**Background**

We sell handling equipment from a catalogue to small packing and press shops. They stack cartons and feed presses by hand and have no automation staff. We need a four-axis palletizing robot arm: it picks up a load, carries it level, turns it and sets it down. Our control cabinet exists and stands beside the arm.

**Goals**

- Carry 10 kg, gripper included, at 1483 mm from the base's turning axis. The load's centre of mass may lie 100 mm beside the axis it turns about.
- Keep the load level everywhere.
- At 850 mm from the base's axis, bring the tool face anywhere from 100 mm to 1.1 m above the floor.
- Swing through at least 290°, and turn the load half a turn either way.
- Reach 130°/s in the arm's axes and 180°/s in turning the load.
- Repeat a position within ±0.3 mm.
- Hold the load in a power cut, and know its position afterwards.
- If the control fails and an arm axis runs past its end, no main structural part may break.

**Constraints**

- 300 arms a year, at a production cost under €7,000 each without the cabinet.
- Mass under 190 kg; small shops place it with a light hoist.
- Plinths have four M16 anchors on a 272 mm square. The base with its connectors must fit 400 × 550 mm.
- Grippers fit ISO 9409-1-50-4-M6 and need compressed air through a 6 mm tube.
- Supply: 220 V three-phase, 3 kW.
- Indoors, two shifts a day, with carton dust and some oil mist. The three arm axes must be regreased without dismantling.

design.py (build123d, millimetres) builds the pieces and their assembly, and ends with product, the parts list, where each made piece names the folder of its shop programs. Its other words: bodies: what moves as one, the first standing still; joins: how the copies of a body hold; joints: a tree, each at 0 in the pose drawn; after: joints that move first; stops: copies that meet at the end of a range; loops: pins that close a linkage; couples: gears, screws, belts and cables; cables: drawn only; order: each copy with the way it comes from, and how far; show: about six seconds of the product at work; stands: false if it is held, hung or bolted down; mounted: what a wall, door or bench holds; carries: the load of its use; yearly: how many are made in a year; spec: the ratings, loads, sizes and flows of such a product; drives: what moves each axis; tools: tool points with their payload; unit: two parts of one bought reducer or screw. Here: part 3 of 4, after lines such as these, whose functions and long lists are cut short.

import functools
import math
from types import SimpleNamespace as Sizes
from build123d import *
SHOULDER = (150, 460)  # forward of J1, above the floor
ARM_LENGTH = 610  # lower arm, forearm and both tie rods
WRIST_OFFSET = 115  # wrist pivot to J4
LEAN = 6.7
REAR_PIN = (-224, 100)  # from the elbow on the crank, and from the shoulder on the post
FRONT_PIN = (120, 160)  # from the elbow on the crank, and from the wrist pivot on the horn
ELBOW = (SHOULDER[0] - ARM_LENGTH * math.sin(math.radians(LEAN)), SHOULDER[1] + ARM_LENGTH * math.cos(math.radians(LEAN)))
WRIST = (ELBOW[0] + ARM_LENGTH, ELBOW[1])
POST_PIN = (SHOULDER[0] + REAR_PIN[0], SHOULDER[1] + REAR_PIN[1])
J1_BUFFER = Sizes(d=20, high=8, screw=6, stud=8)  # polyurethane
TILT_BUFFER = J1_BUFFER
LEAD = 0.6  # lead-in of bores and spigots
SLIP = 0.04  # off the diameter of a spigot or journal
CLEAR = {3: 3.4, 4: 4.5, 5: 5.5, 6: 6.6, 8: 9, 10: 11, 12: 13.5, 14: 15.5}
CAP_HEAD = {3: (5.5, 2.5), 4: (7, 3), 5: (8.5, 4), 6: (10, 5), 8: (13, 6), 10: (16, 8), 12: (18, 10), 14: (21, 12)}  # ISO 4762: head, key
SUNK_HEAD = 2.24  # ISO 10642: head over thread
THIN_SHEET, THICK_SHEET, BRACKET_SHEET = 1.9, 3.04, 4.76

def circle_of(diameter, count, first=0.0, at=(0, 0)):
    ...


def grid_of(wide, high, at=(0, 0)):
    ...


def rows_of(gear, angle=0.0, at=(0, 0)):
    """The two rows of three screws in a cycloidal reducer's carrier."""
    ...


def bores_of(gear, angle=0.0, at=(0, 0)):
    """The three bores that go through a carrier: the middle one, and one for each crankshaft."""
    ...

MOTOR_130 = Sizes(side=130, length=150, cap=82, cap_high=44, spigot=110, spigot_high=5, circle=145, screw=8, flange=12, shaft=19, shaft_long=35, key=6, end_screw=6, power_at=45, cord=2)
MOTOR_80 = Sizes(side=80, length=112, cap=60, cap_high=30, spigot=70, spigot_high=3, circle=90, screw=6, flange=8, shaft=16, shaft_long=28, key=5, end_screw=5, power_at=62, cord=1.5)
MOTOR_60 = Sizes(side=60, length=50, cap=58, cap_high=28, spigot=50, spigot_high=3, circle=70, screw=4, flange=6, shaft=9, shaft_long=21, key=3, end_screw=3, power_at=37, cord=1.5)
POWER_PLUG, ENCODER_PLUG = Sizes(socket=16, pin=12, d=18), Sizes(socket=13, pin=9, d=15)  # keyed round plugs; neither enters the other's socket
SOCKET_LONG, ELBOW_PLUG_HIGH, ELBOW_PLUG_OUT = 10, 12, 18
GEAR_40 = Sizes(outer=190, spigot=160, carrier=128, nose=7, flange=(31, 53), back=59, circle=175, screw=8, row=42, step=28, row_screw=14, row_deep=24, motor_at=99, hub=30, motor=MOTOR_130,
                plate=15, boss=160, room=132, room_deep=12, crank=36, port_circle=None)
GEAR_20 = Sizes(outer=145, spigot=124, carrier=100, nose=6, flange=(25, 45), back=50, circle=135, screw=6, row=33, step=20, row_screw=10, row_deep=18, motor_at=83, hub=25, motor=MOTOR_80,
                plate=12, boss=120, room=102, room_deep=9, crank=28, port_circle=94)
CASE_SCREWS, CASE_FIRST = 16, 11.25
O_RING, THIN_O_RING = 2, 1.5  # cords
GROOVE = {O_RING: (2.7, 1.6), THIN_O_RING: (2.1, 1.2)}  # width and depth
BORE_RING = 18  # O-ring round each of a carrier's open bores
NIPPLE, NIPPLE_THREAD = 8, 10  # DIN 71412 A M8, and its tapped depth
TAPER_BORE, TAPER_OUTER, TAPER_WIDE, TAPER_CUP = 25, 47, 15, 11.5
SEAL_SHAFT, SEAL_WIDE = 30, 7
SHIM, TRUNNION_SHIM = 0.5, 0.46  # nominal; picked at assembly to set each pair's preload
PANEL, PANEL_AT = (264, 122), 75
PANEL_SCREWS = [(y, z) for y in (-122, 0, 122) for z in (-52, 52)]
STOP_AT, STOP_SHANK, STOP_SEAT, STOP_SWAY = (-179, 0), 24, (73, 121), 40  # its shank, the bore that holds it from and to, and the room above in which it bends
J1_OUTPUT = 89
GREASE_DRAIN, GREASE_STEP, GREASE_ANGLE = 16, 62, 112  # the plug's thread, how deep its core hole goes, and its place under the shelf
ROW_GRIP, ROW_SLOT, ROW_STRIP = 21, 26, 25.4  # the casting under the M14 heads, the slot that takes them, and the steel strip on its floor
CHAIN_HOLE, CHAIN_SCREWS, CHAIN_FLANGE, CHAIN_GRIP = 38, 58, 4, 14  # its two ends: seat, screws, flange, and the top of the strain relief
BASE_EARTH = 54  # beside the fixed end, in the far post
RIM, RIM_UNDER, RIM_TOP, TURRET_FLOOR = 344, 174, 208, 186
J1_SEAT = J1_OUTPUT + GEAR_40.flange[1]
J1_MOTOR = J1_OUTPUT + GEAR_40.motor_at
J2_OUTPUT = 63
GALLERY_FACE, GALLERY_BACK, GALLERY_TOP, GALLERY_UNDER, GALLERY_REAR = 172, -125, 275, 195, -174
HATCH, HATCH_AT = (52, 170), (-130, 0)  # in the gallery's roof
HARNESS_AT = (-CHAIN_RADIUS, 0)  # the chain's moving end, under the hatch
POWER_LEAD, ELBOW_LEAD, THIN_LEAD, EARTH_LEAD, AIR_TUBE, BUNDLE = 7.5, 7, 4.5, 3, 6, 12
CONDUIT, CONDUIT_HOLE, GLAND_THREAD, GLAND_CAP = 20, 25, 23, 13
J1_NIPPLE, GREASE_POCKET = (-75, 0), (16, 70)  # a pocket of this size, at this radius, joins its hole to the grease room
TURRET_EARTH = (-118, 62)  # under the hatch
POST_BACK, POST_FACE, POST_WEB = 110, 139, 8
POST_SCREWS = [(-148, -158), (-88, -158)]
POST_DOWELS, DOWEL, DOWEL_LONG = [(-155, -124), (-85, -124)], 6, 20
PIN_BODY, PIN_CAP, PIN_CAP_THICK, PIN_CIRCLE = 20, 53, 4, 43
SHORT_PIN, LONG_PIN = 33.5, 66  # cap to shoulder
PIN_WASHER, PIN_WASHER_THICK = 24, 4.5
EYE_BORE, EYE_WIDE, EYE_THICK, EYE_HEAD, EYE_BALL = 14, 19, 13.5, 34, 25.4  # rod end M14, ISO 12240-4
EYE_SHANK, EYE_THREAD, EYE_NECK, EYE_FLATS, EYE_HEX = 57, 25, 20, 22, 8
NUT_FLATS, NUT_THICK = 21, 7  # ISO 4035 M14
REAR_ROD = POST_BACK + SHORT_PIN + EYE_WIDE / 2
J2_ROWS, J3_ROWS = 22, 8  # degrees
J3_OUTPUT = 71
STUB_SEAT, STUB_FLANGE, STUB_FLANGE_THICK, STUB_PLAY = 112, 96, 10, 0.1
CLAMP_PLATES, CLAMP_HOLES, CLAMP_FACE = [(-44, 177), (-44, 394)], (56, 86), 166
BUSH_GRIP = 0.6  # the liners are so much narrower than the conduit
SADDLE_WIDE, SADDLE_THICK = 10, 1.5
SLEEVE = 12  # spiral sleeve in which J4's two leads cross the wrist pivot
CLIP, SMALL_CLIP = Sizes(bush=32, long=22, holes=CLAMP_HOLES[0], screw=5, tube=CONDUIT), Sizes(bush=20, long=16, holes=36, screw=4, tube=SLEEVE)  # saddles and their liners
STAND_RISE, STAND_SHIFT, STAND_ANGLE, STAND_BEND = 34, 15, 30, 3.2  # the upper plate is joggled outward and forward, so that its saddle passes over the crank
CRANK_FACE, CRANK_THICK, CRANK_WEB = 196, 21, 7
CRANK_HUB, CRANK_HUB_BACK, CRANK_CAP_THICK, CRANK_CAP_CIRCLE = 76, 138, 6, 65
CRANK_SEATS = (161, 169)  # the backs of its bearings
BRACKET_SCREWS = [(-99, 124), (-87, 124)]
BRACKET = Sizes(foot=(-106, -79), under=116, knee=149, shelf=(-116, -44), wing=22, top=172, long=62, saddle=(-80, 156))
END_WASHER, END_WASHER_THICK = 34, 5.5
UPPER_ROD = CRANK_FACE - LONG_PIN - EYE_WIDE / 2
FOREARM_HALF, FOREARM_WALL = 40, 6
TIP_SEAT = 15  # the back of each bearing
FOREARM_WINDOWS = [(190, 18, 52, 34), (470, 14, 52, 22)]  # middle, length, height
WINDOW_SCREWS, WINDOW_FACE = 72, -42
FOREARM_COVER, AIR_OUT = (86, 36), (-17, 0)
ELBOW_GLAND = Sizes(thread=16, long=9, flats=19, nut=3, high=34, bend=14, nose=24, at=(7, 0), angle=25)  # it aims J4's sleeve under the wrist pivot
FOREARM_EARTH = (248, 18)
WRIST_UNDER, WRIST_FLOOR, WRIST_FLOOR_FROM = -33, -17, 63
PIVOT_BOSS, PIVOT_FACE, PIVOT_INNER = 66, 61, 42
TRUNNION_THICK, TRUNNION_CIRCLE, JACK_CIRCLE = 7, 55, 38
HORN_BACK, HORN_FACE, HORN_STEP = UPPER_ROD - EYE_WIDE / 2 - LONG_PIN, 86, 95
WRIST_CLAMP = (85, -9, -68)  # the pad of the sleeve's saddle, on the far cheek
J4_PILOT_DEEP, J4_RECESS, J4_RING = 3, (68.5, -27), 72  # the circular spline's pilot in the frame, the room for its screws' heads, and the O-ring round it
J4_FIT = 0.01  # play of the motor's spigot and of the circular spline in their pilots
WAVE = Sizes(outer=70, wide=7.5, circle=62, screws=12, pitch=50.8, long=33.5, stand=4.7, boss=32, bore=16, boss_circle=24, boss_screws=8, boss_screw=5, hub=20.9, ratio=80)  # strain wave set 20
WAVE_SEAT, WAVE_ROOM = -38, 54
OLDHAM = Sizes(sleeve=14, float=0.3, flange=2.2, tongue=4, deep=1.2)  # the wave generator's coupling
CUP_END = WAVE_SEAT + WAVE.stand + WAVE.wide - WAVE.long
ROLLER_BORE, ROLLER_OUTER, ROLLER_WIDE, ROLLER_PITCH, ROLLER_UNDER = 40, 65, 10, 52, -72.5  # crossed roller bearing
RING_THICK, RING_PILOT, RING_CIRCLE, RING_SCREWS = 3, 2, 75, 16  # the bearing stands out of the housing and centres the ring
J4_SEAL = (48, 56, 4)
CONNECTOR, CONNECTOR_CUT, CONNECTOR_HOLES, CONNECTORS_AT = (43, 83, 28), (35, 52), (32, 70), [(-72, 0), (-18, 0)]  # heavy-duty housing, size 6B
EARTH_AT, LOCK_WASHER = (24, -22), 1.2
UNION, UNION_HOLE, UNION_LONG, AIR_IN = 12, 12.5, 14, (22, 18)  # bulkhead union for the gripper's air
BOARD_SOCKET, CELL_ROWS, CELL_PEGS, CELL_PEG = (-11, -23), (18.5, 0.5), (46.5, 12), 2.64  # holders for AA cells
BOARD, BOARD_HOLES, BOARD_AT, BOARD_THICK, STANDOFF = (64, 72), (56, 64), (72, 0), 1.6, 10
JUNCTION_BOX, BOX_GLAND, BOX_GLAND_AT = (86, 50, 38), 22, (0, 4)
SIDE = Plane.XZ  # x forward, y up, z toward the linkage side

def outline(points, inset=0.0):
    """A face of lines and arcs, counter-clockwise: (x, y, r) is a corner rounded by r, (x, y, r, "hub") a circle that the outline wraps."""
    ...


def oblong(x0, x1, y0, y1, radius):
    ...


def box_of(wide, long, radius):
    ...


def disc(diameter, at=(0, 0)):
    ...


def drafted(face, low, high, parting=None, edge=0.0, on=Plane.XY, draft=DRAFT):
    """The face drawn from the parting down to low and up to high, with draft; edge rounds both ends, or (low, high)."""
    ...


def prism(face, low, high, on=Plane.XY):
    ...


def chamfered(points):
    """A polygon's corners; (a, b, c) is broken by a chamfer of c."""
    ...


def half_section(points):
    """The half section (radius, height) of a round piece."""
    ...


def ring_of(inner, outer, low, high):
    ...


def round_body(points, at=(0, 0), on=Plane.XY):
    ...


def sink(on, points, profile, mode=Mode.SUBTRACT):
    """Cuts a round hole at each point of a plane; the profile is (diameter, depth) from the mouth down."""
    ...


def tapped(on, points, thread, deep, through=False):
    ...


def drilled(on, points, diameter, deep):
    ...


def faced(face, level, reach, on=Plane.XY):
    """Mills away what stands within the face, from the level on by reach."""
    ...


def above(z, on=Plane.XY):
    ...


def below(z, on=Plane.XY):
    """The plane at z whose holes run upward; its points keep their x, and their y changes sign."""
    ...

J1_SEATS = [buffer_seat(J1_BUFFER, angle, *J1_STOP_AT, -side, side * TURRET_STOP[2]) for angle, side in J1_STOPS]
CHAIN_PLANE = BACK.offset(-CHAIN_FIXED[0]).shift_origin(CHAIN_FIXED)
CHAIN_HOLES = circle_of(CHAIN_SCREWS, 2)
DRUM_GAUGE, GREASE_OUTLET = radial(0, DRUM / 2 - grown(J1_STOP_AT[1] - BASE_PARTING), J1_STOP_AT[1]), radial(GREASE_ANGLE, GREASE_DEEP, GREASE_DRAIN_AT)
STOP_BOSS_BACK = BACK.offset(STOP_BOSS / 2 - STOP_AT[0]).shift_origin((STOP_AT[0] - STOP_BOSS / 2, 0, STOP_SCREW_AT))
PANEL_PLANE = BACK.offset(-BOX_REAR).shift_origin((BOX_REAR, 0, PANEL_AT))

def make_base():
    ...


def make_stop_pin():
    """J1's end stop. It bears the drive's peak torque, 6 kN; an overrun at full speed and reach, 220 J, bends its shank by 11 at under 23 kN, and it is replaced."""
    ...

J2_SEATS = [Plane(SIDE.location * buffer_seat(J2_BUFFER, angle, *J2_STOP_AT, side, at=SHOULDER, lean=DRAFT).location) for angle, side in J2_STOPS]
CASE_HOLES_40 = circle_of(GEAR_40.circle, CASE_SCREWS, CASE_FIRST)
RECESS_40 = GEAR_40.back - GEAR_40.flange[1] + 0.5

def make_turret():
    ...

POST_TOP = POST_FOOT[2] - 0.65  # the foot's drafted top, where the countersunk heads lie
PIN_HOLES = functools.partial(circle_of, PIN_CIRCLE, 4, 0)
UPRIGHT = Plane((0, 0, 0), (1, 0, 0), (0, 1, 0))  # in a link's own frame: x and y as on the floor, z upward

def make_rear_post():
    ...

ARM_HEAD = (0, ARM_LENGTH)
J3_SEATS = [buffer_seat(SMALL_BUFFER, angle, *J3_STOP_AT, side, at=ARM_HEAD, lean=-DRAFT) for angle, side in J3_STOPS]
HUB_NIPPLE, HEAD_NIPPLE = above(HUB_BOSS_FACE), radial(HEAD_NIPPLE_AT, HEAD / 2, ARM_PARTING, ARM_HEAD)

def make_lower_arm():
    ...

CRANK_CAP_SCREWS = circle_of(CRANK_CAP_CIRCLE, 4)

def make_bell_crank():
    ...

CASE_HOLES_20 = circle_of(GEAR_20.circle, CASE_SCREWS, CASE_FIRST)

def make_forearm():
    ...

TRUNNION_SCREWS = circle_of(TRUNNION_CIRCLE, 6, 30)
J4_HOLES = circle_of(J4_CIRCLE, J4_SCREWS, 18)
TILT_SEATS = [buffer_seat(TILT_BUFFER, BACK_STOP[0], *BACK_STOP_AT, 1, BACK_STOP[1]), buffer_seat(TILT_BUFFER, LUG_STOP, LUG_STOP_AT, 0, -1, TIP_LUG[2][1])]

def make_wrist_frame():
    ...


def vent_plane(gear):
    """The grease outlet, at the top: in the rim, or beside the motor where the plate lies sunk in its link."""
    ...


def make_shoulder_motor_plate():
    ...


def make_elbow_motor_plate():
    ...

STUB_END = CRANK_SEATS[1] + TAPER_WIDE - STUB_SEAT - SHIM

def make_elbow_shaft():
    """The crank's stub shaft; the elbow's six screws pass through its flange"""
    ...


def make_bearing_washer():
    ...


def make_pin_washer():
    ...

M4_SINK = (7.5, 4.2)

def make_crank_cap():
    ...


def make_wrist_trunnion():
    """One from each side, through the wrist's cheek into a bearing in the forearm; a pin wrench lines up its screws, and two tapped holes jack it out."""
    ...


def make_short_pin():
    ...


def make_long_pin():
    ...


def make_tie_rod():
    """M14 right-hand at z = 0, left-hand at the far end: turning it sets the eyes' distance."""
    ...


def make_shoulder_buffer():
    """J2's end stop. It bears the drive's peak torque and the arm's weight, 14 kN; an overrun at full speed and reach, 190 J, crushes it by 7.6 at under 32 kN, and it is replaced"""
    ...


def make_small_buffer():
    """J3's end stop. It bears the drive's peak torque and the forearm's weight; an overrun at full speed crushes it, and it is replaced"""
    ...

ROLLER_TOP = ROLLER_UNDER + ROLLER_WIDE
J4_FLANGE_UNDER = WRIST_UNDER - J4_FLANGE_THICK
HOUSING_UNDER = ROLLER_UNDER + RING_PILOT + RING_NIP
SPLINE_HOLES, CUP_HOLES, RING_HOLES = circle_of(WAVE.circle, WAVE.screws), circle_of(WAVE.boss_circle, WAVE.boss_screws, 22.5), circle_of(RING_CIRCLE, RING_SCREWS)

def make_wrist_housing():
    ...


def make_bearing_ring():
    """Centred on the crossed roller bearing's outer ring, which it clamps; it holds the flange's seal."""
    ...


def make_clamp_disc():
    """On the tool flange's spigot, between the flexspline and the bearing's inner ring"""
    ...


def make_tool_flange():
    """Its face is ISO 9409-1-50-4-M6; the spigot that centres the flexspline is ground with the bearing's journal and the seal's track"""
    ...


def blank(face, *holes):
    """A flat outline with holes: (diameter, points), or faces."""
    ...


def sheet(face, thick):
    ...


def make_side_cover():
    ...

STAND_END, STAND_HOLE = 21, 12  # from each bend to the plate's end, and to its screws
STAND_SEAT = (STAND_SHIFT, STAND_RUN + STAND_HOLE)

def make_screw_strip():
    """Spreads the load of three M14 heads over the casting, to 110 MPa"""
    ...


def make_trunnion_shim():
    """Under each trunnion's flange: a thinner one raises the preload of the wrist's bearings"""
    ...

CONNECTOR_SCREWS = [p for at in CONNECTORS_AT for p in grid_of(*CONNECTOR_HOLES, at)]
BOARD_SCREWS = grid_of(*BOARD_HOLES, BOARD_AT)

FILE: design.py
def panel_flat():
    cuts = [oblong(x - CONNECTOR_CUT[0] / 2, x + CONNECTOR_CUT[0] / 2, y - CONNECTOR_CUT[1] / 2, y + CONNECTOR_CUT[1] / 2, 2) for x, y in CONNECTORS_AT]
    return blank(oblong(-PANEL[0] / 2, PANEL[0] / 2, -PANEL[1] / 2, PANEL[1] / 2, 5), (CLEAR[5], PANEL_SCREWS), (CLEAR[3], BOARD_SCREWS), (UNION_HOLE, [AIR_IN]), cuts)


def make_connector_panel():
    with BuildPart() as panel:
        extrude(panel_flat(), amount=THICK_SHEET, dir=(0, 0, 1))
        tapped(above(THICK_SHEET), CONNECTOR_SCREWS, 3, THICK_SHEET, through=True)
        tapped(above(THICK_SHEET), [EARTH_AT], 5, THICK_SHEET, through=True)
    return panel.part


BRACKET_BEND, BRACKET_HOLE = 6.5, 4.8  # inside radius; coarse clearance for M4
SADDLE_SCREWS = [(BRACKET.saddle[0] + side * CLAMP_HOLES[0] / 2, BRACKET.saddle[1]) for side in (-1, 1)]


def bracket_leg(top):
    (x0, x1), x2 = BRACKET.foot, BRACKET.shelf[1]
    return [(x0, top, 0), (x0, BRACKET.under, 3), (x1, BRACKET.under, 3), (x1, BRACKET.knee, 3), (x2, BRACKET.knee, 3), (x2, top, 0)]


def bracket_shelf():
    (x0, x1), x2 = BRACKET.shelf, BRACKET.foot[0]
    return [(x1, BRACKET.long, 3), (x0, BRACKET.long, 3), (x0, BRACKET.wing, 3), (x2, BRACKET.wing, 3)]


def make_conduit_bracket():
    """In the crank's x and y: an upright leg on the crank's face, and a shelf bent back over the crank."""
    outer, x0, x1 = BRACKET_BEND + BRACKET_SHEET, BRACKET.foot[0], BRACKET.shelf[1]
    bend = BRACKET.top - outer
    with BuildPart() as bracket:
        extrude(blank(outline(bracket_leg(bend)), (BRACKET_HOLE, BRACKET_SCREWS)), amount=BRACKET_SHEET, dir=(0, 0, 1))
        revolve(Plane.XZ.offset(-bend) * oblong(x0, x1, 0, BRACKET_SHEET, 0), Axis((0, bend, -BRACKET_BEND), (-1, 0, 0)), 90)
        shelf = outline([(x0, BRACKET_BEND, 0), (x1, BRACKET_BEND, 0), *bracket_shelf()])
        add(prism(shelf, BRACKET.top - BRACKET_SHEET, BRACKET.top, UPRIGHT))
        drilled(above(BRACKET.top, UPRIGHT), [(x, CRANK_FACE - z) for x, z in SADDLE_SCREWS], CLEAR[5], BRACKET_SHEET)
    return bracket.part


def make_battery_board():
    """Shares the backup cells among the four encoders"""
    pegs = [(side * CELL_PEGS[0] / 2, y - side * CELL_PEGS[1] / 2) for y in CELL_ROWS for side in (-1, 1)]
    return sheet(blank(oblong(-BOARD[0] / 2, BOARD[0] / 2, -BOARD[1] / 2, BOARD[1] / 2, 0), (3.2, grid_of(*BOARD_HOLES)), (CELL_PEG, pegs)), BOARD_THICK)


# ======== Bought parts: mounting sizes as in their catalogues, unless their names say otherwise
def hexagon(flats):
    return outline([(*p, 0) for p in circle_of(flats / math.cos(math.pi / 6), 6)])


def turned(section):
    with BuildPart() as part:
        revolve(half_section(section), Axis.Z)
    return part.part


@functools.cache
def make_cap_screw(thread, long):
    head, key = CAP_HEAD[thread]
    with BuildPart() as screw:
        revolve(half_section([(0, -long), (thread / 2, -long, 0.4), (thread / 2, 0), (head / 2, 0), (head / 2, thread, thread / 10), (0, thread)]), Axis.Z)
        faced(hexagon(key), thread, -0.55 * thread)
    return screw.part


@functools.cache
def make_sunk_screw(thread, long):
    head = SUNK_HEAD * thread / 2
    with BuildPart() as screw:
        revolve(half_section([(0, -long), (thread / 2, -long, 0.3), (thread / 2, thread / 2 - head), (head, 0), (0, 0)]), Axis.Z)
        faced(hexagon({3: 2, 6: 4, 8: 5}[thread]), 0, -0.4 * thread)
    return screw.part


@functools.cache
def make_button_screw(thread, long):
    with BuildPart() as screw:
        revolve(half_section([(0, -long), (thread / 2, -long, 0.4), (thread / 2, 0), (0.95 * thread, 0), (0.95 * thread, 0.1 * thread), (0.7 * thread, 0.38 * thread), (0.4 * thread, 0.55 * thread), (0, 0.55 * thread)]), Axis.Z)
        faced(hexagon(0.6 * thread), 0.55 * thread, -0.35 * thread)
    return screw.part


def make_nut(thread, flats, thick):
    with BuildPart() as nut:
        extrude(hexagon(flats), amount=thick, dir=(0, 0, 1))
        Hole(thread / 2)
    return nut.part


def make_stop_nut():
    """M5 with a nylon insert."""
    with BuildPart() as nut:
        add(make_nut(5, 8, 4.7))
        add(round_body([(2.5, 4.7), (3.75, 4.7), (3.75, 6.2, 0.5), (2.5, 6.2)]))
    return nut.part


def make_dowel():
    return turned([(0, 0), (DOWEL / 2, 0, LEAD), (DOWEL / 2, DOWEL_LONG, LEAD), (0, DOWEL_LONG)])


def make_o_ring(bore, cord=O_RING):
    with BuildPart() as ring:
        Torus(bore / 2 + cord / 2, cord / 2)
    return ring.part


def make_buffer(b):
    """A polyurethane pad bonded to a steel disc with a stud."""
    return turned([(0, -b.stud), (b.screw / 2, -b.stud, 0.4), (b.screw / 2, 0), (b.d / 2, 0), (b.d / 2, b.high, 1), (0, b.high)])


def make_grease_nipple():
    with BuildPart() as nipple:
        revolve(half_section([(0, -5.5), (NIPPLE / 2, -5.5, 0.4), (NIPPLE / 2, 3), (2.2, 4), (2.2, 6), (3.25, 7.5), (3.25, 8.5), (1.8, 10.5), (0, 10.5)]), Axis.Z)
        extrude(hexagon(NIPPLE + 1), amount=3, dir=(0, 0, 1))
    return nipple.part


def make_screw_plug(thread):
    with BuildPart() as plug:
        revolve(half_section([(0, -thread), (thread / 2, -thread, LEAD), (thread / 2, 0), (0, 0)]), Axis.Z)
        faced(hexagon(thread / 2), 0, -0.4 * thread)
    return plug.part


def make_lock_washer():
    with BuildPart() as washer:
        revolve(half_section(ring_of(5.1, 9.2, 0, LOCK_WASHER)), Axis.Z)
        faced(oblong(0, 5, -0.15, 0.15, 0), 0, LOCK_WASHER)
    return washer.part


# ---- Servo motor: frame, stator, rotor, brake and encoder of one bought unit
def sockets_of(m):
    """Where the power and the encoder socket end, each with its z pointing out."""
    return [Location(Plane((out + SOCKET_LONG, 0, z), (0, 1, 0), (1, 0, 0))) for out, z in ((m.side / 2, m.power_at), (m.cap / 2, m.length + m.cap_high / 2))]


def make_motor_frame(m):
    half, notch, room = m.side / 2, m.circle / 2 * math.sqrt(0.5) - CAP_HEAD[m.screw][0] / 2 - 1.5, 0.82 * m.side
    step, spigot = m.side / 26, (m.spigot - (J4_FIT if m is MOTOR_60 else SLIP)) / 2
    corner = [(half, notch - step, 0.5), (half - step, notch - step, 0.5), (half - step, notch, 0.5), (notch, notch, 2), (notch, half - step, 0.5), (notch - step, half - step, 0.5), (notch - step, half, 0.5)]
    body = [p for x, y in ((1, 1), (-1, 1), (-1, -1), (1, -1)) for p in [(a * x, b * y, r) for a, b, r in corner][::x * y]]
    with BuildPart() as frame:
        extrude(outline([(*p, 0) for p in chamfered([(x, y, m.side / 11) for x, y in grid_of(m.side, m.side)])]), amount=m.flange, dir=(0, 0, 1))
        add(drafted(outline(body), m.flange, m.length, draft=0))
        add(round_body([(0, -m.spigot_high), (spigot, -m.spigot_high, LEAD), (spigot, 0), (0, 0)]))
        add(round_body([(0, m.length), (m.cap / 2, m.length), (m.cap / 2, m.length + m.cap_high, 2), (0, m.length + m.cap_high)]))
        for place, plug in zip(sockets_of(m), (POWER_PLUG, ENCODER_PLUG)):
            add(round_body(ring_of(0, plug.socket, -SOCKET_LONG - 2, 0)).moved(place))
            add(round_body(ring_of(0, plug.pin, -6, 0)).moved(place), mode=Mode.SUBTRACT)
        add(round_body(ring_of(0, room, m.flange + 1, m.length - 5)), mode=Mode.SUBTRACT)
        add(round_body(ring_of(0, m.cap - 8, m.length + 1, m.length + m.cap_high - 3)), mode=Mode.SUBTRACT)
        add(round_body(ring_of(0, m.shaft + 1, -m.spigot_high, m.length + 2)), mode=Mode.SUBTRACT)
        add(round_body(ring_of(0, 2 * m.shaft + 0.06, 1, m.flange + 2)), mode=Mode.SUBTRACT)
        drilled(above(m.flange), circle_of(m.circle, 4, 45), CLEAR[m.screw], m.flange)
    return frame.part


def motor_core(m):
    """From and to of the laminations."""
    return m.flange + 0.08 * m.length, (0.8 if m is MOTOR_60 else 0.62) * m.length


def make_motor_stator(m):
    (low, high), outer, bore, turns = motor_core(m), 0.41 * m.side, 0.25 * m.side + 0.5, 0.06 * m.length
    return turned([(bore, low), (bore + 2, low), (bore + 2, low - turns), (outer - 3, low - turns), (outer - 3, low), (outer, low), (outer, high), (outer - 3, high), (outer - 3, high + turns), (bore + 2, high + turns), (bore + 2, high), (bore, high)])


def make_motor_rotor(m):
    (low, high), r, rear = motor_core(m), m.shaft / 2, m.length + m.cap_high / 2
    with BuildPart() as rotor:
        revolve(half_section([(0, -m.shaft_long), (r, -m.shaft_long, 0.4), (r, 1.05), (2 * r, 1.05), (2 * r, m.flange), (r + 2, m.flange), (r + 2, low), (m.side / 4, low), (m.side / 4, high), (r + 2, high),
                              (r + 2, m.length - 5.05), (r + 0.47, m.length - 5.05), (r + 0.47, m.length), (3, m.length), (3, rear), (0, rear)]), Axis.Z)
        add(prism(oblong(r - 2, r + 0.4 * m.key, -m.key / 2, m.key / 2, 0), 2 - m.shaft_long, -m.spigot_high - 6))  # DIN 6885 key
        drilled(below(-m.shaft_long), [(0, 0)], m.end_screw, 3 * m.end_screw)
    return rotor.part


def make_motor_brake(m):
    return turned(ring_of(m.shaft + 4.2, 0.82 * m.side, 0.72 * m.length, m.length - 5))


def make_motor_encoder(m):
    return turned(ring_of(6.2, m.cap - 14, m.length + 1, m.length + 0.6 * m.cap_high))


def make_plug(p):
    """Keyed round plug; its lead leaves the elbow along x."""
    with BuildPart() as plug:
        high, neck = ELBOW_PLUG_HIGH + p.d / 2, p.d / 2 - 2.5
        revolve(half_section([(0, -5.5), (p.pin / 2, -5.5, 0.5), (p.pin / 2, 0), (p.d / 2 + 1, 0, 0.5), (p.d / 2 + 1, 4, 0.5), (p.d / 2, 4), (p.d / 2, high, 2), (0, high)]), Axis.Z)
        add(round_body([(0, 0), (neck, 0), (neck, ELBOW_PLUG_OUT, 1), (0, ELBOW_PLUG_OUT)], (0, ELBOW_PLUG_HIGH), Plane.YZ))
    return plug.part


# ---- Cycloidal reducer: the parts of one bought unit, drawn without their teeth, pins and balls
def scales(g):
    return g.spigot / GEAR_40.spigot, g.back / GEAR_40.back


def scaled(g, points):
    across, along = scales(g)
    return [(r * across, z * along) for r, z in points]


def crank_axes(g):
    return bores_of(g)[1:]


def pillars(g, room=0):
    x, y = g.row_screw * 0.5 + 2 + room, g.step + g.row_screw * 0.5 + 2 + room
    return [oblong(side * g.row - x, side * g.row + x, -y, y, x - 1) for side in (-1, 1)]


def make_reducer_case(g):
    spigot, (f0, f1), groove, (wide, deep) = g.spigot / 2 - SLIP / 2, g.flange, g.flange[1] + 1, GROOVE[O_RING]
    inside = scaled(g, [(70, 40), (67, 40), (67, 22), (70, 22), (70, 12), (72, 12)])
    with BuildPart() as case:
        revolve(half_section([(inside[-1][0], g.nose), (spigot, g.nose, LEAD), (spigot, f0), (g.outer / 2, f0, LEAD), (g.outer / 2, f1, LEAD), (spigot, f1), (spigot, groove), (g.spigot / 2 - deep, groove),
                              (g.spigot / 2 - deep, groove + wide), (spigot, groove + wide), (spigot, g.back, LEAD), (inside[0][0], g.back), *inside]), Axis.Z)
        drilled(above(f1), circle_of(g.circle, CASE_SCREWS, CASE_FIRST), CLEAR[g.screw], f1 - f0)
    return case.part


def make_reducer_carrier(g):
    (across, along), nose = scales(g), g.carrier / 2 - SLIP / 2
    with BuildPart() as carrier:
        revolve(half_section([(0, 0), (nose, 0, LEAD), (nose, 12 * along), *scaled(g, [(61, 12), (61, 22), (0, 22)])]), Axis.Z)
        add([prism(face, 22 * along, 40 * along) for face in pillars(g)])
        add(round_body(scaled(g, [(14, 40), (61, 40), (61, 49), (14, 49)])))
        drilled(above(49 * along), bores_of(g), 16 * across, 49 * along)
        drilled(below(0), rows_of(g), g.row_screw, g.row_deep)
    return carrier.part


def make_reducer_disc(g):
    across, along = scales(g)
    with BuildPart() as wheel:
        extrude(blank(disc(131 * across), (28 * across, [(0, 0)]), (26 * across, [(1.3 * across, y) for _, y in crank_axes(g)]), pillars(g, 1.7 * across)), amount=8.5 * along, dir=(0, 0, 1))
    return wheel.part


def make_reducer_crank(g):
    """Crankshaft with its planet gear, without its two eccentrics"""
    across, along = scales(g)
    with BuildPart() as crank:
        revolve(half_section(scaled(g, [(0, 10), (8, 10), (8, 50), (25.7, 50), (25.7, 60), (0, 60)])), Axis.Z)
    return crank.part


def make_reducer_bearing(g):
    across, along = scales(g)
    return turned(ring_of(122 * across + 0.06, 140 * across, 0, 9 * along))


def make_reducer_seal(g):
    """A lip seal, which runs on the carrier's nose."""
    across, along = scales(g)
    return make_lip_seal(g.carrier - 2 * SLIP, 144 * across, 12 * along - 0.5 - g.nose, g.nose)


def input_gear_end(g):
    return g.motor_at - g.motor.shaft_long - (16 if g is GEAR_40 else 14)


def make_input_gear(g):
    m, tip, pinion = g.motor, g.motor_at - g.motor.shaft_long, 10 * scales(g)[0]
    top = g.motor_at - m.spigot_high - 2
    with BuildPart() as gear:
        revolve(half_section([(CLEAR[m.end_screw] / 2, input_gear_end(g)), (pinion, input_gear_end(g), LEAD), (pinion, tip - 2.5), (g.hub / 2, tip - 2.5), (g.hub / 2, top), (m.shaft / 2, top, LEAD), (m.shaft / 2, tip), (CLEAR[m.end_screw] / 2, tip)]), Axis.Z)
        faced(oblong(0, m.shaft / 2 + 0.4 * m.key + 0.2, -m.key / 2, m.key / 2, 0), top, tip - top)
    return gear.part


# ---- Strain wave set 20 and its crossed roller bearing, at their heights in the wrist
CUP_WALL, CUP_BOSS = 0.6, 4.3
WAVE_SHAFT_END = WRIST_FLOOR - MOTOR_60.shaft_long


def make_circular_spline():
    with BuildPart() as ring:
        revolve(half_section(ring_of(WAVE.pitch + 0.1, WAVE.outer - J4_FIT, WAVE_SEAT, WAVE_SEAT + WAVE.wide)), Axis.Z)
        drilled(above(WAVE_SEAT + WAVE.wide), SPLINE_HOLES, 3.5, WAVE.wide)
    return ring.part


def make_flexspline():
    r, t, boss, top = WAVE.pitch / 2 - 0.2, CUP_WALL, WAVE.boss / 2, WAVE_SEAT + WAVE.wide
    with BuildPart() as cup:
        revolve(half_section([(WAVE.bore / 2, CUP_END), (boss, CUP_END), (boss, CUP_END + t / 2), (r - t / 2, CUP_END + t / 2, 2), (r - t / 2, WAVE_SEAT - t), (r, WAVE_SEAT), (r, top), (r - 1.5 * t, top),
                              (r - 1.5 * t, CUP_END + 1.5 * t, 1.7), (boss, CUP_END + 1.5 * t), (boss, CUP_END + CUP_BOSS), (WAVE.bore / 2, CUP_END + CUP_BOSS)]), Axis.Z)
        drilled(above(CUP_END + CUP_BOSS), CUP_HOLES, CLEAR[WAVE.boss_screw], CUP_BOSS)
    return cup.part


CAM_TOP, HUB_TOP = WAVE_SEAT + WAVE.wide - 0.3, WAVE_SEAT + WAVE.wide + WAVE.stand
HUB_UNDER, CAM_BORE = HUB_TOP - OLDHAM.flange, OLDHAM.sleeve + 2 * OLDHAM.float


def make_wave_generator():
    """The cam with its bearing. It floats on its hub, and finds its own centre in the flexspline."""
    with BuildPart() as cam:
        revolve(half_section(ring_of(CAM_BORE, 0.95 * WAVE.pitch, WAVE_SEAT, CAM_TOP)), Axis.Z)
        faced(box_of(OLDHAM.tongue + SLIP, WAVE.hub + 2, 0), CAM_TOP, -OLDHAM.deep)
    return cam.part


def make_oldham_insert():
    """Its lower tongues slide in the cam, and its upper ones, across them, in the hub."""
    with BuildPart() as insert:
        revolve(half_section(ring_of(CAM_BORE, WAVE.hub, CAM_TOP - OLDHAM.deep, HUB_UNDER + OLDHAM.deep)), Axis.Z)
        faced(disc(2 * WAVE.hub) - box_of(OLDHAM.tongue, WAVE.hub + 2, 0), CAM_TOP, -OLDHAM.deep)
        faced(disc(2 * WAVE.hub) - box_of(WAVE.hub + 2, OLDHAM.tongue, 0), HUB_UNDER, OLDHAM.deep)
    return insert.part


def make_oldham_hub():
    """Keyed and end-screwed on the motor's shaft; the circlip under the cam is drawn as a collar"""
    m, r = MOTOR_60, OLDHAM.sleeve / 2
    with BuildPart() as hub:
        revolve(half_section([(CLEAR[3] / 2, WAVE_SEAT - 2), (r + 1.5, WAVE_SEAT - 2), (r + 1.5, WAVE_SEAT - 0.1), (r, WAVE_SEAT - 0.1), (r, HUB_UNDER), (WAVE.hub / 2, HUB_UNDER), (WAVE.hub / 2, HUB_TOP), (m.shaft / 2, HUB_TOP, 0.3),
                              (m.shaft / 2, WAVE_SHAFT_END), (CLEAR[3] / 2, WAVE_SHAFT_END)]), Axis.Z)
        for slot in (box_of(WAVE.hub + 2, OLDHAM.tongue + SLIP, 0) - disc(OLDHAM.sleeve)).faces():
            faced(slot, HUB_UNDER, OLDHAM.deep)
        faced(oblong(0, m.shaft / 2 + 0.4 * m.key + 0.2, -m.key / 2, m.key / 2, 0), WAVE_SHAFT_END, WAVE.wide + WAVE.stand)
    return hub.part


def make_roller_ring(outer):
    p, h, c = ROLLER_PITCH / 2, 2.8, ROLLER_UNDER + ROLLER_WIDE / 2
    if outer:
        return turned([(p + 0.25, ROLLER_UNDER), (ROLLER_OUTER / 2, ROLLER_UNDER, 0.5), (ROLLER_OUTER / 2, ROLLER_TOP, 0.5), (p + 0.25, ROLLER_TOP), (p + 0.25, c + h), (p + 0.1 + h, c), (p + 0.25, c - h)])
    return turned([(ROLLER_BORE / 2, ROLLER_UNDER, 0.5), (p - 0.25, ROLLER_UNDER), (p - 0.25, c - h), (p, c - h), (p + h, c), (p, c + h), (p - 0.25, c + h), (p - 0.25, ROLLER_TOP), (ROLLER_BORE / 2, ROLLER_TOP, 0.5)])


# ---- Pivots
def make_taper_cup():
    return turned([(18.8, 0), (TAPER_OUTER / 2, 0, 0.6), (TAPER_OUTER / 2, TAPER_CUP), (22.1, TAPER_CUP)])


def make_taper_cone():
    """Inner ring with its rollers and cage."""
    return turned([(TAPER_BORE / 2, 0), (15, 0), (15, 2), (19.33, 2), (22.06, TAPER_CUP), (17.5, 12.8), (17.5, TAPER_WIDE), (TAPER_BORE / 2, TAPER_WIDE, 0.6)])


def make_shim_ring():
    """On the stub shaft's end, so that the washer is screwed down solid at the right preload"""
    return turned(ring_of(10, 16, 0, SHIM))


def make_lip_seal(shaft, outer, wide, low=0.0):
    r, h = shaft / 2, (outer - shaft) / 2
    return turned([(r + a * h, low + b * wide) for a, b in [(0.93, 0), (1, 0.1), (1, 0.9), (0.93, 1), (0.72, 1), (0.72, 0.28), (0.3, 0.28), (0.3, 0.95), (0.19, 0.95), (0, 0.72), (0.17, 0.28), (0.18, 0)]])


def make_rod_eye():
    """The ball's bore runs along z, the shank along x."""
    with BuildPart() as eye:
        Cylinder(EYE_HEAD / 2, EYE_THICK)
        fillet(eye.edges().filter_by(GeomType.CIRCLE), 2)
        add(round_body([(0, 14), (EYE_THICK / 2 - 0.5, 14), (EYE_NECK / 2, 24), (EYE_NECK / 2, EYE_SHANK), (0, EYE_SHANK)], on=Plane.YZ))
        add(prism(hexagon(EYE_FLATS), EYE_SHANK - EYE_HEX, EYE_SHANK, Plane.YZ))
        drilled(Plane.YZ.offset(EYE_SHANK), [(0, 0)], EYE_BORE, EYE_THREAD)
        Sphere(EYE_BALL / 2 + 0.03, mode=Mode.SUBTRACT)
    return eye.part


def make_rod_ball():
    with BuildPart() as ball:
        Sphere(EYE_BALL / 2)
        Cylinder(EYE_BALL, EYE_WIDE, mode=Mode.INTERSECT)
        Hole(EYE_BORE / 2)
    return ball.part


# ---- Harness fittings
def make_saddle(clip):
    """Two-hole pipe clip on z = 0; the conduit runs along y."""
    r, t, ear = clip.bush / 2, SADDLE_THICK, clip.screw + 2
    with BuildPart() as saddle:
        add(prism(outline([(-r - t, 0, 0), (r + t, 0, 0), (0, r, r + t, "hub")]), -SADDLE_WIDE / 2, SADDLE_WIDE / 2, SIDE))
        add(prism(box_of(clip.holes + 2 * ear, 2 * ear, 5), 0, t))
        add(prism(outline([(-r, -1, 0), (r, -1, 0), (0, r, r, "hub")]), -clip.long, clip.long, SIDE), mode=Mode.SUBTRACT)
        drilled(above(t), circle_of(clip.holes, 2), CLEAR[clip.screw], t)
    return saddle.part


def make_saddle_bush(clip):
    """Slit rubber liner, with a lip on each side of the clip, which shuts it on the conduit."""
    r, w, inner = clip.bush / 2, clip.long / 2, (clip.tube - BUSH_GRIP) / 2
    with BuildPart() as bush:
        add(round_body([(inner, -w), (r + 1.2, -w, 1), (r + 1.2, -SADDLE_WIDE / 2), (r, -SADDLE_WIDE / 2), (r, SADDLE_WIDE / 2), (r + 1.2, SADDLE_WIDE / 2), (r + 1.2, w, 1), (inner, w)], (0, r), SIDE))
        faced(disc(4 * r), 0, -3)
    return bush.part


def make_sleeve_gland():
    """Its hexagon lies on z = 0; the cap on its nose, which points along x, squeezes the sleeve and the leads in it"""
    g = ELBOW_GLAND
    knee, ring = g.high - g.bend, blank(disc(g.thread), (SLEEVE, [(0, 0)]))
    with BuildPart() as gland:
        add([prism(ring, -g.long, knee), prism(blank(hexagon(g.flats), (SLEEVE, [(0, 0)])), 0, 4)])
        revolve(ring.translate((0, 0, knee)), Axis((g.bend, 0, knee), (0, 1, 0)), 90)
        add(prism(blank(hexagon(g.flats), (SLEEVE, [(0, 0)])).translate((0, g.high)), g.bend, g.nose, Plane.YZ))
    return gland.part


def make_chain_end():
    """Split end bracket: it clips on the chain's last link below, and grips each lead in a rubber insert above. Its outside only"""
    r = CHAIN_HOLE / 2
    with BuildPart() as end:
        revolve(half_section([(0, RIM_UNDER - TURRET_FLOOR), (r - 0.2, RIM_UNDER - TURRET_FLOOR, 1), (r - 0.2, CHAIN_GRIP, 1), (0, CHAIN_GRIP)]), Axis.Z)
        add(prism(outline([(*CHAIN_HOLES[0], 7, "hub"), (0, 0, r + 1, "hub"), (*CHAIN_HOLES[1], 7, "hub"), (0, 0, r + 1, "hub")]), 0, CHAIN_FLANGE))
        drilled(above(CHAIN_FLANGE), CHAIN_HOLES, CLEAR[5], CHAIN_FLANGE)
    return end.part


def make_air_union():
    """Push-in at both ends; its hexagon lies on z = 0."""
    with BuildPart() as union:
        revolve(half_section([(0, -UNION_LONG), (UNION / 2, -UNION_LONG, LEAD), (UNION / 2, 8), (4, 8), (4, 9.5), (5.5, 9.5), (5.5, 11), (0, 11)]), Axis.Z)
        extrude(hexagon(14), amount=4, dir=(0, 0, 1))
        Hole(AIR_TUBE / 2 + 0.1)
    return union.part


GLAND_END = -GLAND_THREAD - GLAND_CAP + 3


def make_conduit_gland():
    """Its flange lies outside the wall; the collet at its inner end takes the pull of the conduit."""
    r, bore = CONDUIT_HOLE / 2, CONDUIT / 2
    return turned([(bore, GLAND_END), (r, GLAND_END, 0.5), (r, 0.6), (r + 2.5, 0.6), (r + 2.5, 4.5, 1), (bore, 4.5)])


def make_gland_cap():
    """It closes the collet, from inside the gallery"""
    with BuildPart() as cap:
        add(prism(hexagon(CONDUIT_HOLE + 3), -GLAND_THREAD - GLAND_CAP, -GLAND_THREAD))
        sink(above(-GLAND_THREAD), [(0, 0)], [(CONDUIT_HOLE, 0), (CONDUIT_HOLE, GLAND_CAP - 2), (CONDUIT, GLAND_CAP - 2), (CONDUIT, GLAND_CAP)])
    return cap.part


def make_connector(male):
    """Bulkhead housing with its insert and locking lever. Power has pins and signals have sockets, and their coding pins stand on opposite sides."""
    wide, long, high = CONNECTOR
    with BuildPart() as housing:
        extrude(box_of(wide, long, 4), amount=4, dir=(0, 0, 1))
        add(prism(box_of(wide - 3, long - 23, 5), 4, high))
        add(prism(box_of(CONNECTOR_CUT[0] - 4, CONNECTOR_CUT[1] - 6, 2), -18, 0))
        add(prism(box_of(wide + 6, 10, 2), high - 16, high - 6))
        faced(box_of(wide - 9, long - 29, 3), high, -10)
        contacts = [(x, y) for x in (-9, 0, 9) for y in range(-18, 19, 9)]
        if male:
            add([prism(disc(2.5, p), high - 10, high - 3) for p in contacts])
        else:
            drilled(above(high - 10), contacts, 2.5, 6)
        add([prism(disc(4, (13 if male else -13, y)), high - 10, high - 1) for y in (-23, 23)])
        drilled(above(4), grid_of(*CONNECTOR_HOLES), CLEAR[3], 4)
    return housing.part


def make_standoff():
    return make_nut(3, 5.5, STANDOFF)


def make_earth_tag():
    return sheet(blank(outline([(0, 0, 5, "hub"), (0, 16, 2.5, "hub")]), (5.3, [(0, 0)])), 1)


def make_junction_box():
    """It closes the forearm's rear window; a gland in its lid grips the conduit's end. Its outside only"""
    long, high, deep = JUNCTION_BOX
    with BuildPart() as box:
        extrude(box_of(long, high - 2, 6), amount=3, dir=(0, 0, 1))
        add(drafted(box_of(long - 26, high - 2, 6), 3, deep, edge=3))
        add(prism(hexagon(CONDUIT_HOLE + 3).translate(BOX_GLAND_AT), deep, deep + 6))
        add(round_body([(0, deep + 6), (CONDUIT_HOLE / 2 + 1, deep + 6), (CONDUIT_HOLE / 2 + 1, deep + BOX_GLAND, 3), (0, deep + BOX_GLAND)], BOX_GLAND_AT))
        drilled(above(3), circle_of(WINDOW_SCREWS, 2), CLEAR[4], 3)
    return box.part


# ======== Where everything stands
def link(at, angle=0.0):
    return SIDE.location * Pos(*at) * Rot(0, 0, angle)


def each(frame, points, z=0.0, turn=Rot(0, 0, 0)):
    return [frame * Pos(x, y, z) * turn for x, y in points]


def spot(frame, x=0.0, y=0.0, z=0.0):
    return [round(v, 3) for v in (frame * Pos(x, y, z)).position]


def way(frame, x=0.0, y=0.0, z=0.0):
    return [round(v, 5) for v in (frame * Pos(x, y, z)).position - frame.position]


OVER = Rot(180, 0, 0)
FLOOR, TURRET_SIDE = Location(), link((0, 0))
ARM, FOREARM, CRANK, WRIST_FRAME = link(SHOULDER, LEAN), link(ELBOW), link(ELBOW), link(WRIST)
CASES = [Pos(0, 0, J1_OUTPUT), link(SHOULDER) * Pos(0, 0, J2_OUTPUT) * OVER, FOREARM * Pos(0, 0, J3_OUTPUT) * OVER]
CARRIERS = [CASES[0], CASES[1] * Rot(0, 0, -LEAN - J2_ROWS), CASES[2] * Rot(0, 0, -LEAN - J3_ROWS)]
J4 = Pos(WRIST[0] + WRIST_OFFSET, 0, WRIST[1])
INPUTS = [CASES[0] * Rot(0, 0, 90), CASES[1] * Rot(0, 0, 90), CASES[2] * Rot(0, 0, 90)]
MOTORS = [INPUTS[0] * Pos(0, 0, GEAR_40.motor_at), INPUTS[1] * Pos(0, 0, GEAR_40.motor_at), INPUTS[2] * Pos(0, 0, GEAR_20.motor_at), J4 * Rot(0, 0, 180) * Pos(0, 0, WRIST_FLOOR)]
PLATES = [CASES[1] * Pos(0, 0, GEAR_40.flange[1]) * Rot(0, 0, 180), CASES[2] * Pos(0, 0, GEAR_20.flange[1]) * Rot(0, 0, 180)]
NIPPLES = [Pos(*J1_NIPPLE, J1_MOTOR), ARM * HUB_NIPPLE.location, ARM * HEAD_NIPPLE.location]
VENTS = [plate * vent_plane(g).location for plate, g in zip(PLATES, (GEAR_40, GEAR_20))]
SMALL_BUFFERS, TILT_BUFFERS = [ARM * on.location for on in J3_SEATS], [WRIST_FRAME * on.location for on in TILT_SEATS]
CHAIN_ENDS = [CHAIN_PLANE.location, Pos(*HARNESS_AT, TURRET_FLOOR) * Rot(0, 0, 90)]
STUB = ARM * Pos(*ARM_HEAD, STUB_SEAT) * Rot(0, 0, J3_ROWS)
BEARINGS = [CRANK * Pos(0, 0, CRANK_SEATS[0]) * OVER, CRANK * Pos(0, 0, CRANK_SEATS[1]), WRIST_FRAME * Pos(0, 0, TIP_SEAT), WRIST_FRAME * Pos(0, 0, -TIP_SEAT) * OVER]
SEALS = [CRANK * Pos(0, 0, CRANK_HUB_BACK + 1), WRIST_FRAME * Pos(0, 0, FOREARM_HALF - 1) * OVER, WRIST_FRAME * Pos(0, 0, 1 - FOREARM_HALF)]
CHEEKS = [WRIST_FRAME * Pos(0, 0, PIVOT_FACE), WRIST_FRAME * Pos(0, 0, -PIVOT_FACE) * OVER]
TRUNNIONS = [cheek * Pos(0, 0, TRUNNION_SHIM) for cheek in CHEEKS]
PINS = [TURRET_SIDE * Pos(*POST_PIN, POST_BACK) * OVER, CRANK * Pos(*REAR_PIN, CRANK_FACE), CRANK * Pos(*FRONT_PIN, CRANK_FACE), WRIST_FRAME * Pos(*FRONT_PIN, HORN_BACK) * OVER]
PIN_LENGTHS = [SHORT_PIN, SHORT_PIN, LONG_PIN, LONG_PIN]
PIN_ENDS = [pin * Pos(0, 0, -long - EYE_WIDE) * OVER for pin, long in zip(PINS, PIN_LENGTHS)]
RODS = [link(POST_PIN, 90 + LEAN) * Pos(0, 0, REAR_ROD), CRANK * Pos(*FRONT_PIN, UPPER_ROD)]  # x runs from the right-hand eye to the left-hand one
LEFT_EYES = [rod * Pos(ARM_LENGTH, 0) * Rot(0, 0, 180) for rod in RODS]
ALONG = Plane.YZ.location
CLAMPS = each(ARM, CLAMP_PLATES, CLAMP_FACE)
STAND = CLAMPS[1] * Pos(0, STAND_HOLE - CLAMP_HOLES[1] / 2)
SHELF = CRANK * Pos(BRACKET.saddle[0], BRACKET.top, BRACKET.saddle[1]) * UPRIGHT.location
SADDLES = [CLAMPS[0] * Pos(0, -CLAMP_HOLES[1] / 2, THIN_SHEET), STAND * Pos(*STAND_SEAT, STAND_RISE + THICK_SHEET), SHELF]
WRIST_SADDLE = WRIST_FRAME * Pos(*WRIST_CLAMP) * OVER * Rot(0, 0, -90)
SADDLE_HOLES = circle_of(CLAMP_HOLES[0], 2)
HATCH_COVER = Pos(*HATCH_AT, GALLERY_TOP)
PANEL_AT_BASE = PANEL_PLANE.location
BOARD_AT_PANEL = PANEL_AT_BASE * Pos(*BOARD_AT, -STANDOFF) * OVER
JUNCTION, FRONT_WINDOW = (FOREARM * Pos(x, y, WINDOW_FACE) * OVER for x, y, _, _ in FOREARM_WINDOWS)
EARTHS = [PANEL_AT_BASE * Pos(*EARTH_AT) * Rot(0, 180, 0), FOREARM * Pos(*FOREARM_EARTH, WINDOW_FACE) * Rot(0, 180, 0),
          CHAIN_ENDS[0] * Pos(-BASE_EARTH, 0), Pos(*TURRET_EARTH, TURRET_FLOOR) * Rot(0, 0, 180)]
UNIONS = [(PANEL_AT_BASE * Pos(*AIR_IN), THICK_SHEET), (FRONT_WINDOW * Pos(*AIR_OUT), THIN_SHEET)]
SLEEVE_GLAND = FRONT_WINDOW * Pos(*ELBOW_GLAND.at, THIN_SHEET) * Rot(0, 0, ELBOW_GLAND.angle)

MOTOR_SIZES = [MOTOR_130, MOTOR_130, MOTOR_80, MOTOR_60]
SOCKETS = [motor * socket for motor, m in zip(MOTORS, MOTOR_SIZES) for socket in sockets_of(m)]
ELBOW_PLUGS = [socket * Rot(0, 0, turn) for socket, turn in zip(SOCKETS, (0, 0, 0, 0, 180, 180, 180, 180))]
PLUG_COPIES = [f"{name}-{k}" for k in (1, 2, 3, 4) for name in ("Angled plug", "Encoder plug")]


def reducer_parts(g, carrier):
    """The places of a reducer's two discs and two crankshafts."""
    across, along = scales(g)
    return [carrier * Pos(0, 0, 22.25 * along) * Pos(-1.3 * across, 0), carrier * Pos(0, 0, 31.25 * along) * Rot(0, 0, 180) * Pos(-1.3 * across, 0)], each(carrier, crank_axes(g))


if __name__ == "__main__":
    screw, sunk, button = make_cap_screw, make_sunk_screw, make_button_screw
    big_motor = [make(MOTOR_130) for make in (make_motor_frame, make_motor_stator, make_motor_rotor, make_motor_brake, make_motor_encoder)]
    big_gear = [make(GEAR_40) for make in (make_reducer_case, make_reducer_carrier, make_reducer_disc, make_reducer_crank, make_reducer_bearing, make_reducer_seal, make_input_gear)]
    small_disc, small_crank, small_bearing = make_reducer_disc(GEAR_20), make_reducer_crank(GEAR_20), make_reducer_bearing(GEAR_20)
    cup, cone, seal, trunnion = make_taper_cup(), make_taper_cone(), make_lip_seal(SEAL_SHAFT, TAPER_OUTER, SEAL_WIDE), make_wrist_trunnion()
    short_pin, long_pin, pin_washer, rod, eye, ball = make_short_pin(), make_long_pin(), make_pin_washer(), make_tie_rod(), make_rod_eye(), make_rod_ball()
    lock_nut, nut, nipple, dowel = make_nut(EYE_BORE, NUT_FLATS, NUT_THICK), make_nut(5, 8, 4.7), make_grease_nipple(), make_dowel()
    saddle, bush, standoff, strip = make_saddle(CLIP), make_saddle_bush(CLIP), make_standoff(), make_screw_strip()
    power_plug, encoder_plug, chain_end = make_plug(POWER_PLUG), make_plug(ENCODER_PLUG), make_chain_end()
    turret_buffer, shoulder_buffer, small_buffer, tilt_buffer = make_buffer(J1_BUFFER), make_shoulder_buffer(), make_small_buffer(), make_buffer(TILT_BUFFER)
    (groove_wide, groove_deep), thin_deep = GROOVE[O_RING], GROOVE[THIN_O_RING][1]
    case_ring, motor_ring, bore_ring = make_o_ring(GEAR_40.spigot - 2 * groove_deep), make_o_ring(MOTOR_130.spigot), make_o_ring(BORE_RING)
    vent, tag, lock_washer, union, union_nut = make_screw_plug(NIPPLE), make_earth_tag(), make_lock_washer(), make_air_union(), make_nut(UNION, 14, 4)
    shim, pad_plug, stop_nut = make_trunnion_shim(), make_screw_plug(MOTOR_130.screw), make_stop_nut()
    assembly = Compound(children=[
        FLOOR * make_base(),  # Base-1
        FLOOR * make_turret(),  # Turret-1
        TURRET_SIDE * make_rear_post(),  # Rear post-1
        ARM * make_lower_arm(),  # Lower arm-1
        FOREARM * make_forearm(),  # Forearm-1
        CRANK * make_bell_crank(),  # Bell crank-1
        WRIST_FRAME * make_wrist_frame(),  # Wrist frame-1
        *[place * big_motor[0] for place in MOTORS[:2]],  # Main motor frame
        *[place * big_motor[1] for place in MOTORS[:2]],  # Main motor stator
        *[place * big_motor[2] for place in MOTORS[:2]],  # Main motor rotor
        *[place * big_motor[3] for place in MOTORS[:2]],  # Main motor brake
        *[place * big_motor[4] for place in MOTORS[:2]],  # Main motor encoder
        *[place * Pos(0, 0, -groove_deep / 2) * motor_ring for place in MOTORS[:2]],  # Main motor O-ring
        *[place * screw(8, 25) for motor in MOTORS[:2] for place in each(motor, circle_of(MOTOR_130.circle, 4, 45), MOTOR_130.flange)],  # Main motor screw
        *[place * big_gear[0] for place in CASES[:2]],  # Main reducer case
        *[place * big_gear[1] for place in CARRIERS[:2]],  # Main reducer carrier
        *[place * big_gear[2] for carrier in CARRIERS[:2] for place in reducer_parts(GEAR_40, carrier)[0]],  # Main reducer cycloid disc
        *[place * big_gear[3] for carrier in CARRIERS[:2] for place in reducer_parts(GEAR_40, carrier)[1]],  # Main reducer crankshaft
        *[case * Pos(0, 0, z) * big_gear[4] for case in CASES[:2] for z in (13, 40)],  # Main reducer bearing
        *[place * big_gear[5] for place in CASES[:2]],  # Main reducer seal
        *[place * big_gear[6] for place in INPUTS[:2]],  # Main reducer input gear
        *[place * Pos(0, 0, input_gear_end(GEAR_40)) * OVER * screw(6, 30) for place in INPUTS[:2]],  # Main gear screw
        *[place * Pos(0, 0, GEAR_40.flange[1] + 1 + groove_wide / 2) * case_ring for place in CASES[:2]],  # Main reducer O-ring
        *[place * bore_ring for carrier, g in zip(CARRIERS, (GEAR_40, GEAR_40, GEAR_20)) for place in each(carrier, bores_of(g), -groove_deep / 2)],  # Carrier O-ring
        *[place * strip for carrier in CARRIERS[:2] for place in each(carrier, rows_of(GEAR_40)[1::3], -ROW_GRIP, OVER)],  # Screw strip
        *[place * screw(14, 45) for carrier in CARRIERS[:2] for place in each(carrier, rows_of(GEAR_40), -ROW_GRIP - BRACKET_SHEET, OVER)],  # Main carrier screw
        *[place * screw(8, 35) for place in each(CASES[0], CASE_HOLES_40, GEAR_40.flange[0], OVER)],  # Turret case screw
        PLATES[0] * make_shoulder_motor_plate(),  # Shoulder motor plate-1
        *[place * screw(8, 50) for place in each(PLATES[0], CASE_HOLES_40, GEAR_40.plate)],  # Shoulder case screw
        *[place * nipple for place in NIPPLES],  # Grease nipple
        *[place * vent for place in VENTS],  # Vent plug
        GREASE_OUTLET.location * make_screw_plug(GREASE_DRAIN),  # Drain plug-1
        Pos(*STOP_AT) * make_stop_pin(),  # Stop pin-1
        STOP_BOSS_BACK.location * screw(6, 25),  # Stop screw-1
        *[on.location * turret_buffer for on in J1_SEATS],  # Turret buffer
        *[on.location * shoulder_buffer for on in J2_SEATS],  # Shoulder buffer
        *[place * small_buffer for place in SMALL_BUFFERS],  # Small buffer
        *[place * tilt_buffer for place in TILT_BUFFERS],  # Tilt buffer
        *[place * pad_plug for place in each(FLOOR, circle_of(MOTOR_130.circle, 4, 45), J1_SEAT + RECESS_40 + 1, OVER)],  # Pad plug
        MOTORS[2] * make_motor_frame(MOTOR_80),  # Elbow motor frame-1
        MOTORS[2] * make_motor_stator(MOTOR_80),  # Elbow motor stator-1
        MOTORS[2] * make_motor_rotor(MOTOR_80),  # Elbow motor rotor-1
        MOTORS[2] * make_motor_brake(MOTOR_80),  # Elbow motor brake-1
        MOTORS[2] * make_motor_encoder(MOTOR_80),  # Elbow motor encoder-1
        MOTORS[2] * Pos(0, 0, -thin_deep / 2) * make_o_ring(MOTOR_80.spigot, MOTOR_80.cord),  # Elbow motor O-ring-1
        *[place * screw(6, 18) for place in each(MOTORS[2], circle_of(MOTOR_80.circle, 4, 45), MOTOR_80.flange)],  # Elbow motor screw
        CASES[2] * make_reducer_case(GEAR_20),  # Elbow reducer case-1
        CARRIERS[2] * make_reducer_carrier(GEAR_20),  # Elbow reducer carrier-1
        *[place * small_disc for place in reducer_parts(GEAR_20, CARRIERS[2])[0]],  # Elbow reducer cycloid disc
        *[place * small_crank for place in reducer_parts(GEAR_20, CARRIERS[2])[1]],  # Elbow reducer crankshaft
        *[CASES[2] * Pos(0, 0, z * scales(GEAR_20)[1]) * small_bearing for z in (13, 40)],  # Elbow reducer bearing
        CASES[2] * make_reducer_seal(GEAR_20),  # Elbow reducer seal-1
        INPUTS[2] * make_input_gear(GEAR_20),  # Elbow reducer input gear-1
        INPUTS[2] * Pos(0, 0, input_gear_end(GEAR_20)) * OVER * screw(5, 25),  # Elbow gear screw-1
        CASES[2] * Pos(0, 0, GEAR_20.flange[1] + 1 + groove_wide / 2) * make_o_ring(GEAR_20.spigot - 2 * groove_deep),  # Elbow reducer O-ring-1
        PLATES[1] * make_elbow_motor_plate(),  # Elbow motor plate-1
        *[place * screw(6, 45) for place in each(PLATES[1], CASE_HOLES_20, GEAR_20.plate)],  # Elbow case screw
        STUB * make_elbow_shaft(),  # Elbow shaft-1
        *[place * screw(10, 65) for place in each(STUB, rows_of(GEAR_20), STUB_FLANGE_THICK)],  # Elbow carrier screw
        *[place * cup for place in BEARINGS],  # Taper bearing outer ring
        *[place * cone for place in BEARINGS],  # Taper bearing inner ring
        *[place * seal for place in SEALS],  # Pivot seal
        STUB * Pos(0, 0, STUB_END) * make_shim_ring(),  # Bearing shim-1
        BEARINGS[1] * Pos(0, 0, TAPER_WIDE) * make_bearing_washer(),  # Bearing washer-1
        BEARINGS[1] * Pos(0, 0, TAPER_WIDE + END_WASHER_THICK) * sunk(8, 20),  # Bearing screw-1
        CRANK * Pos(0, 0, CRANK_FACE) * make_crank_cap(),  # Crank cap-1
        *[place * screw(4, 10) for place in each(CRANK, CRANK_CAP_SCREWS, CRANK_FACE + CRANK_CAP_THICK - M4_SINK[1])],  # Crank cap screw
        *[place * shim for place in CHEEKS],  # Trunnion shim
        *[place * trunnion for place in TRUNNIONS],  # Wrist trunnion
        *[place * screw(4, 12) for side in TRUNNIONS for place in each(side, TRUNNION_SCREWS, TRUNNION_THICK - M4_SINK[1])],  # Trunnion screw
        MOTORS[3] * make_motor_frame(MOTOR_60),  # Wrist motor frame-1
        MOTORS[3] * make_motor_stator(MOTOR_60),  # Wrist motor stator-1
        MOTORS[3] * make_motor_rotor(MOTOR_60),  # Wrist motor rotor-1
        MOTORS[3] * make_motor_encoder(MOTOR_60),  # Wrist motor encoder-1
        MOTORS[3] * Pos(0, 0, -thin_deep / 2) * make_o_ring(MOTOR_60.spigot, MOTOR_60.cord),  # Wrist motor O-ring-1
        *[place * screw(4, 12) for place in each(MOTORS[3], circle_of(MOTOR_60.circle, 4, 45), MOTOR_60.flange)],  # Wrist motor screw
        J4 * make_circular_spline(),  # Circular spline-1
        J4 * make_flexspline(),  # Flexspline-1
        J4 * Rot(0, 0, 180) * make_wave_generator(),  # Wave generator-1
        J4 * Rot(0, 0, 180) * make_oldham_insert(),  # Oldham insert-1
        J4 * Rot(0, 0, 180) * make_oldham_hub(),  # Oldham hub-1
        J4 * Pos(0, 0, WAVE_SEAT - 2) * OVER * screw(3, 8),  # Wave generator screw-1
        *[place * screw(3, 14) for place in each(J4, SPLINE_HOLES, WAVE_SEAT + WAVE.wide)],  # Spline screw
        *[place * screw(WAVE.boss_screw, 16) for place in each(J4, CUP_HOLES, CUP_END + CUP_BOSS)],  # Flexspline screw
        J4 * make_wrist_housing(),  # Wrist housing-1
        J4 * Pos(0, 0, WRIST_UNDER - thin_deep / 2) * make_o_ring(J4_RING, THIN_O_RING),  # Housing O-ring-1
        J4 * Pos(0, 0, HOUSING_UNDER + thin_deep / 2) * make_o_ring(ROLLER_OUTER, THIN_O_RING),  # Bearing O-ring-1
        *[place * screw(4, 18) for place in each(J4, J4_HOLES, J4_FLANGE_UNDER, OVER)],  # Housing screw
        J4 * make_roller_ring(True),  # Crossed roller outer ring-1
        J4 * make_roller_ring(False),  # Crossed roller inner ring-1
        J4 * Pos(0, 0, ROLLER_UNDER) * make_bearing_ring(),  # Bearing ring-1
        *[place * screw(3, 12) for place in each(J4, RING_HOLES, ROLLER_UNDER - RING_THICK, OVER)],  # Ring screw
        J4 * Pos(0, 0, ROLLER_UNDER - J4_SEAL[2] - 1) * make_lip_seal(*J4_SEAL),  # Flange seal-1
        J4 * make_clamp_disc(),  # Clamp disc-1
        J4 * make_tool_flange(),  # Tool flange-1
        *[place * dowel for place in each(FLOOR, POST_DOWELS, GALLERY_TOP - DOWEL_LONG / 2)],  # Post dowel
        *[place * sunk(8, 45) for place in each(FLOOR, POST_SCREWS, POST_TOP)],  # Post screw
        *[place * short_pin for place in PINS[:2]],  # Short pin
        *[place * long_pin for place in PINS[2:]],  # Long pin
        *[place * sunk(3, 10) for pin in PINS for place in each(pin, PIN_HOLES(), PIN_CAP_THICK)],  # Pin cap screw
        *[place * pin_washer for place in PIN_ENDS],  # Pin washer
        *[place * Pos(0, 0, PIN_WASHER_THICK) * sunk(6, 16) for place in PIN_ENDS],  # Pin screw
        *[place * ALONG * rod for place in RODS],  # Tie rod
        *[place * eye for place in RODS],  # Right rod end
        *[place * ball for place in RODS],  # Right rod end ball
        *[place * eye for place in LEFT_EYES],  # Left rod end
        *[place * ball for place in LEFT_EYES],  # Left rod end ball
        *[place * Pos(EYE_SHANK, 0) * ALONG * lock_nut for place in RODS],  # Right lock nut
        *[place * Pos(EYE_SHANK, 0) * ALONG * lock_nut for place in LEFT_EYES],  # Left lock nut
        TURRET_SIDE * Pos(0, 0, GALLERY_FACE) * make_side_cover(),  # Side cover-1
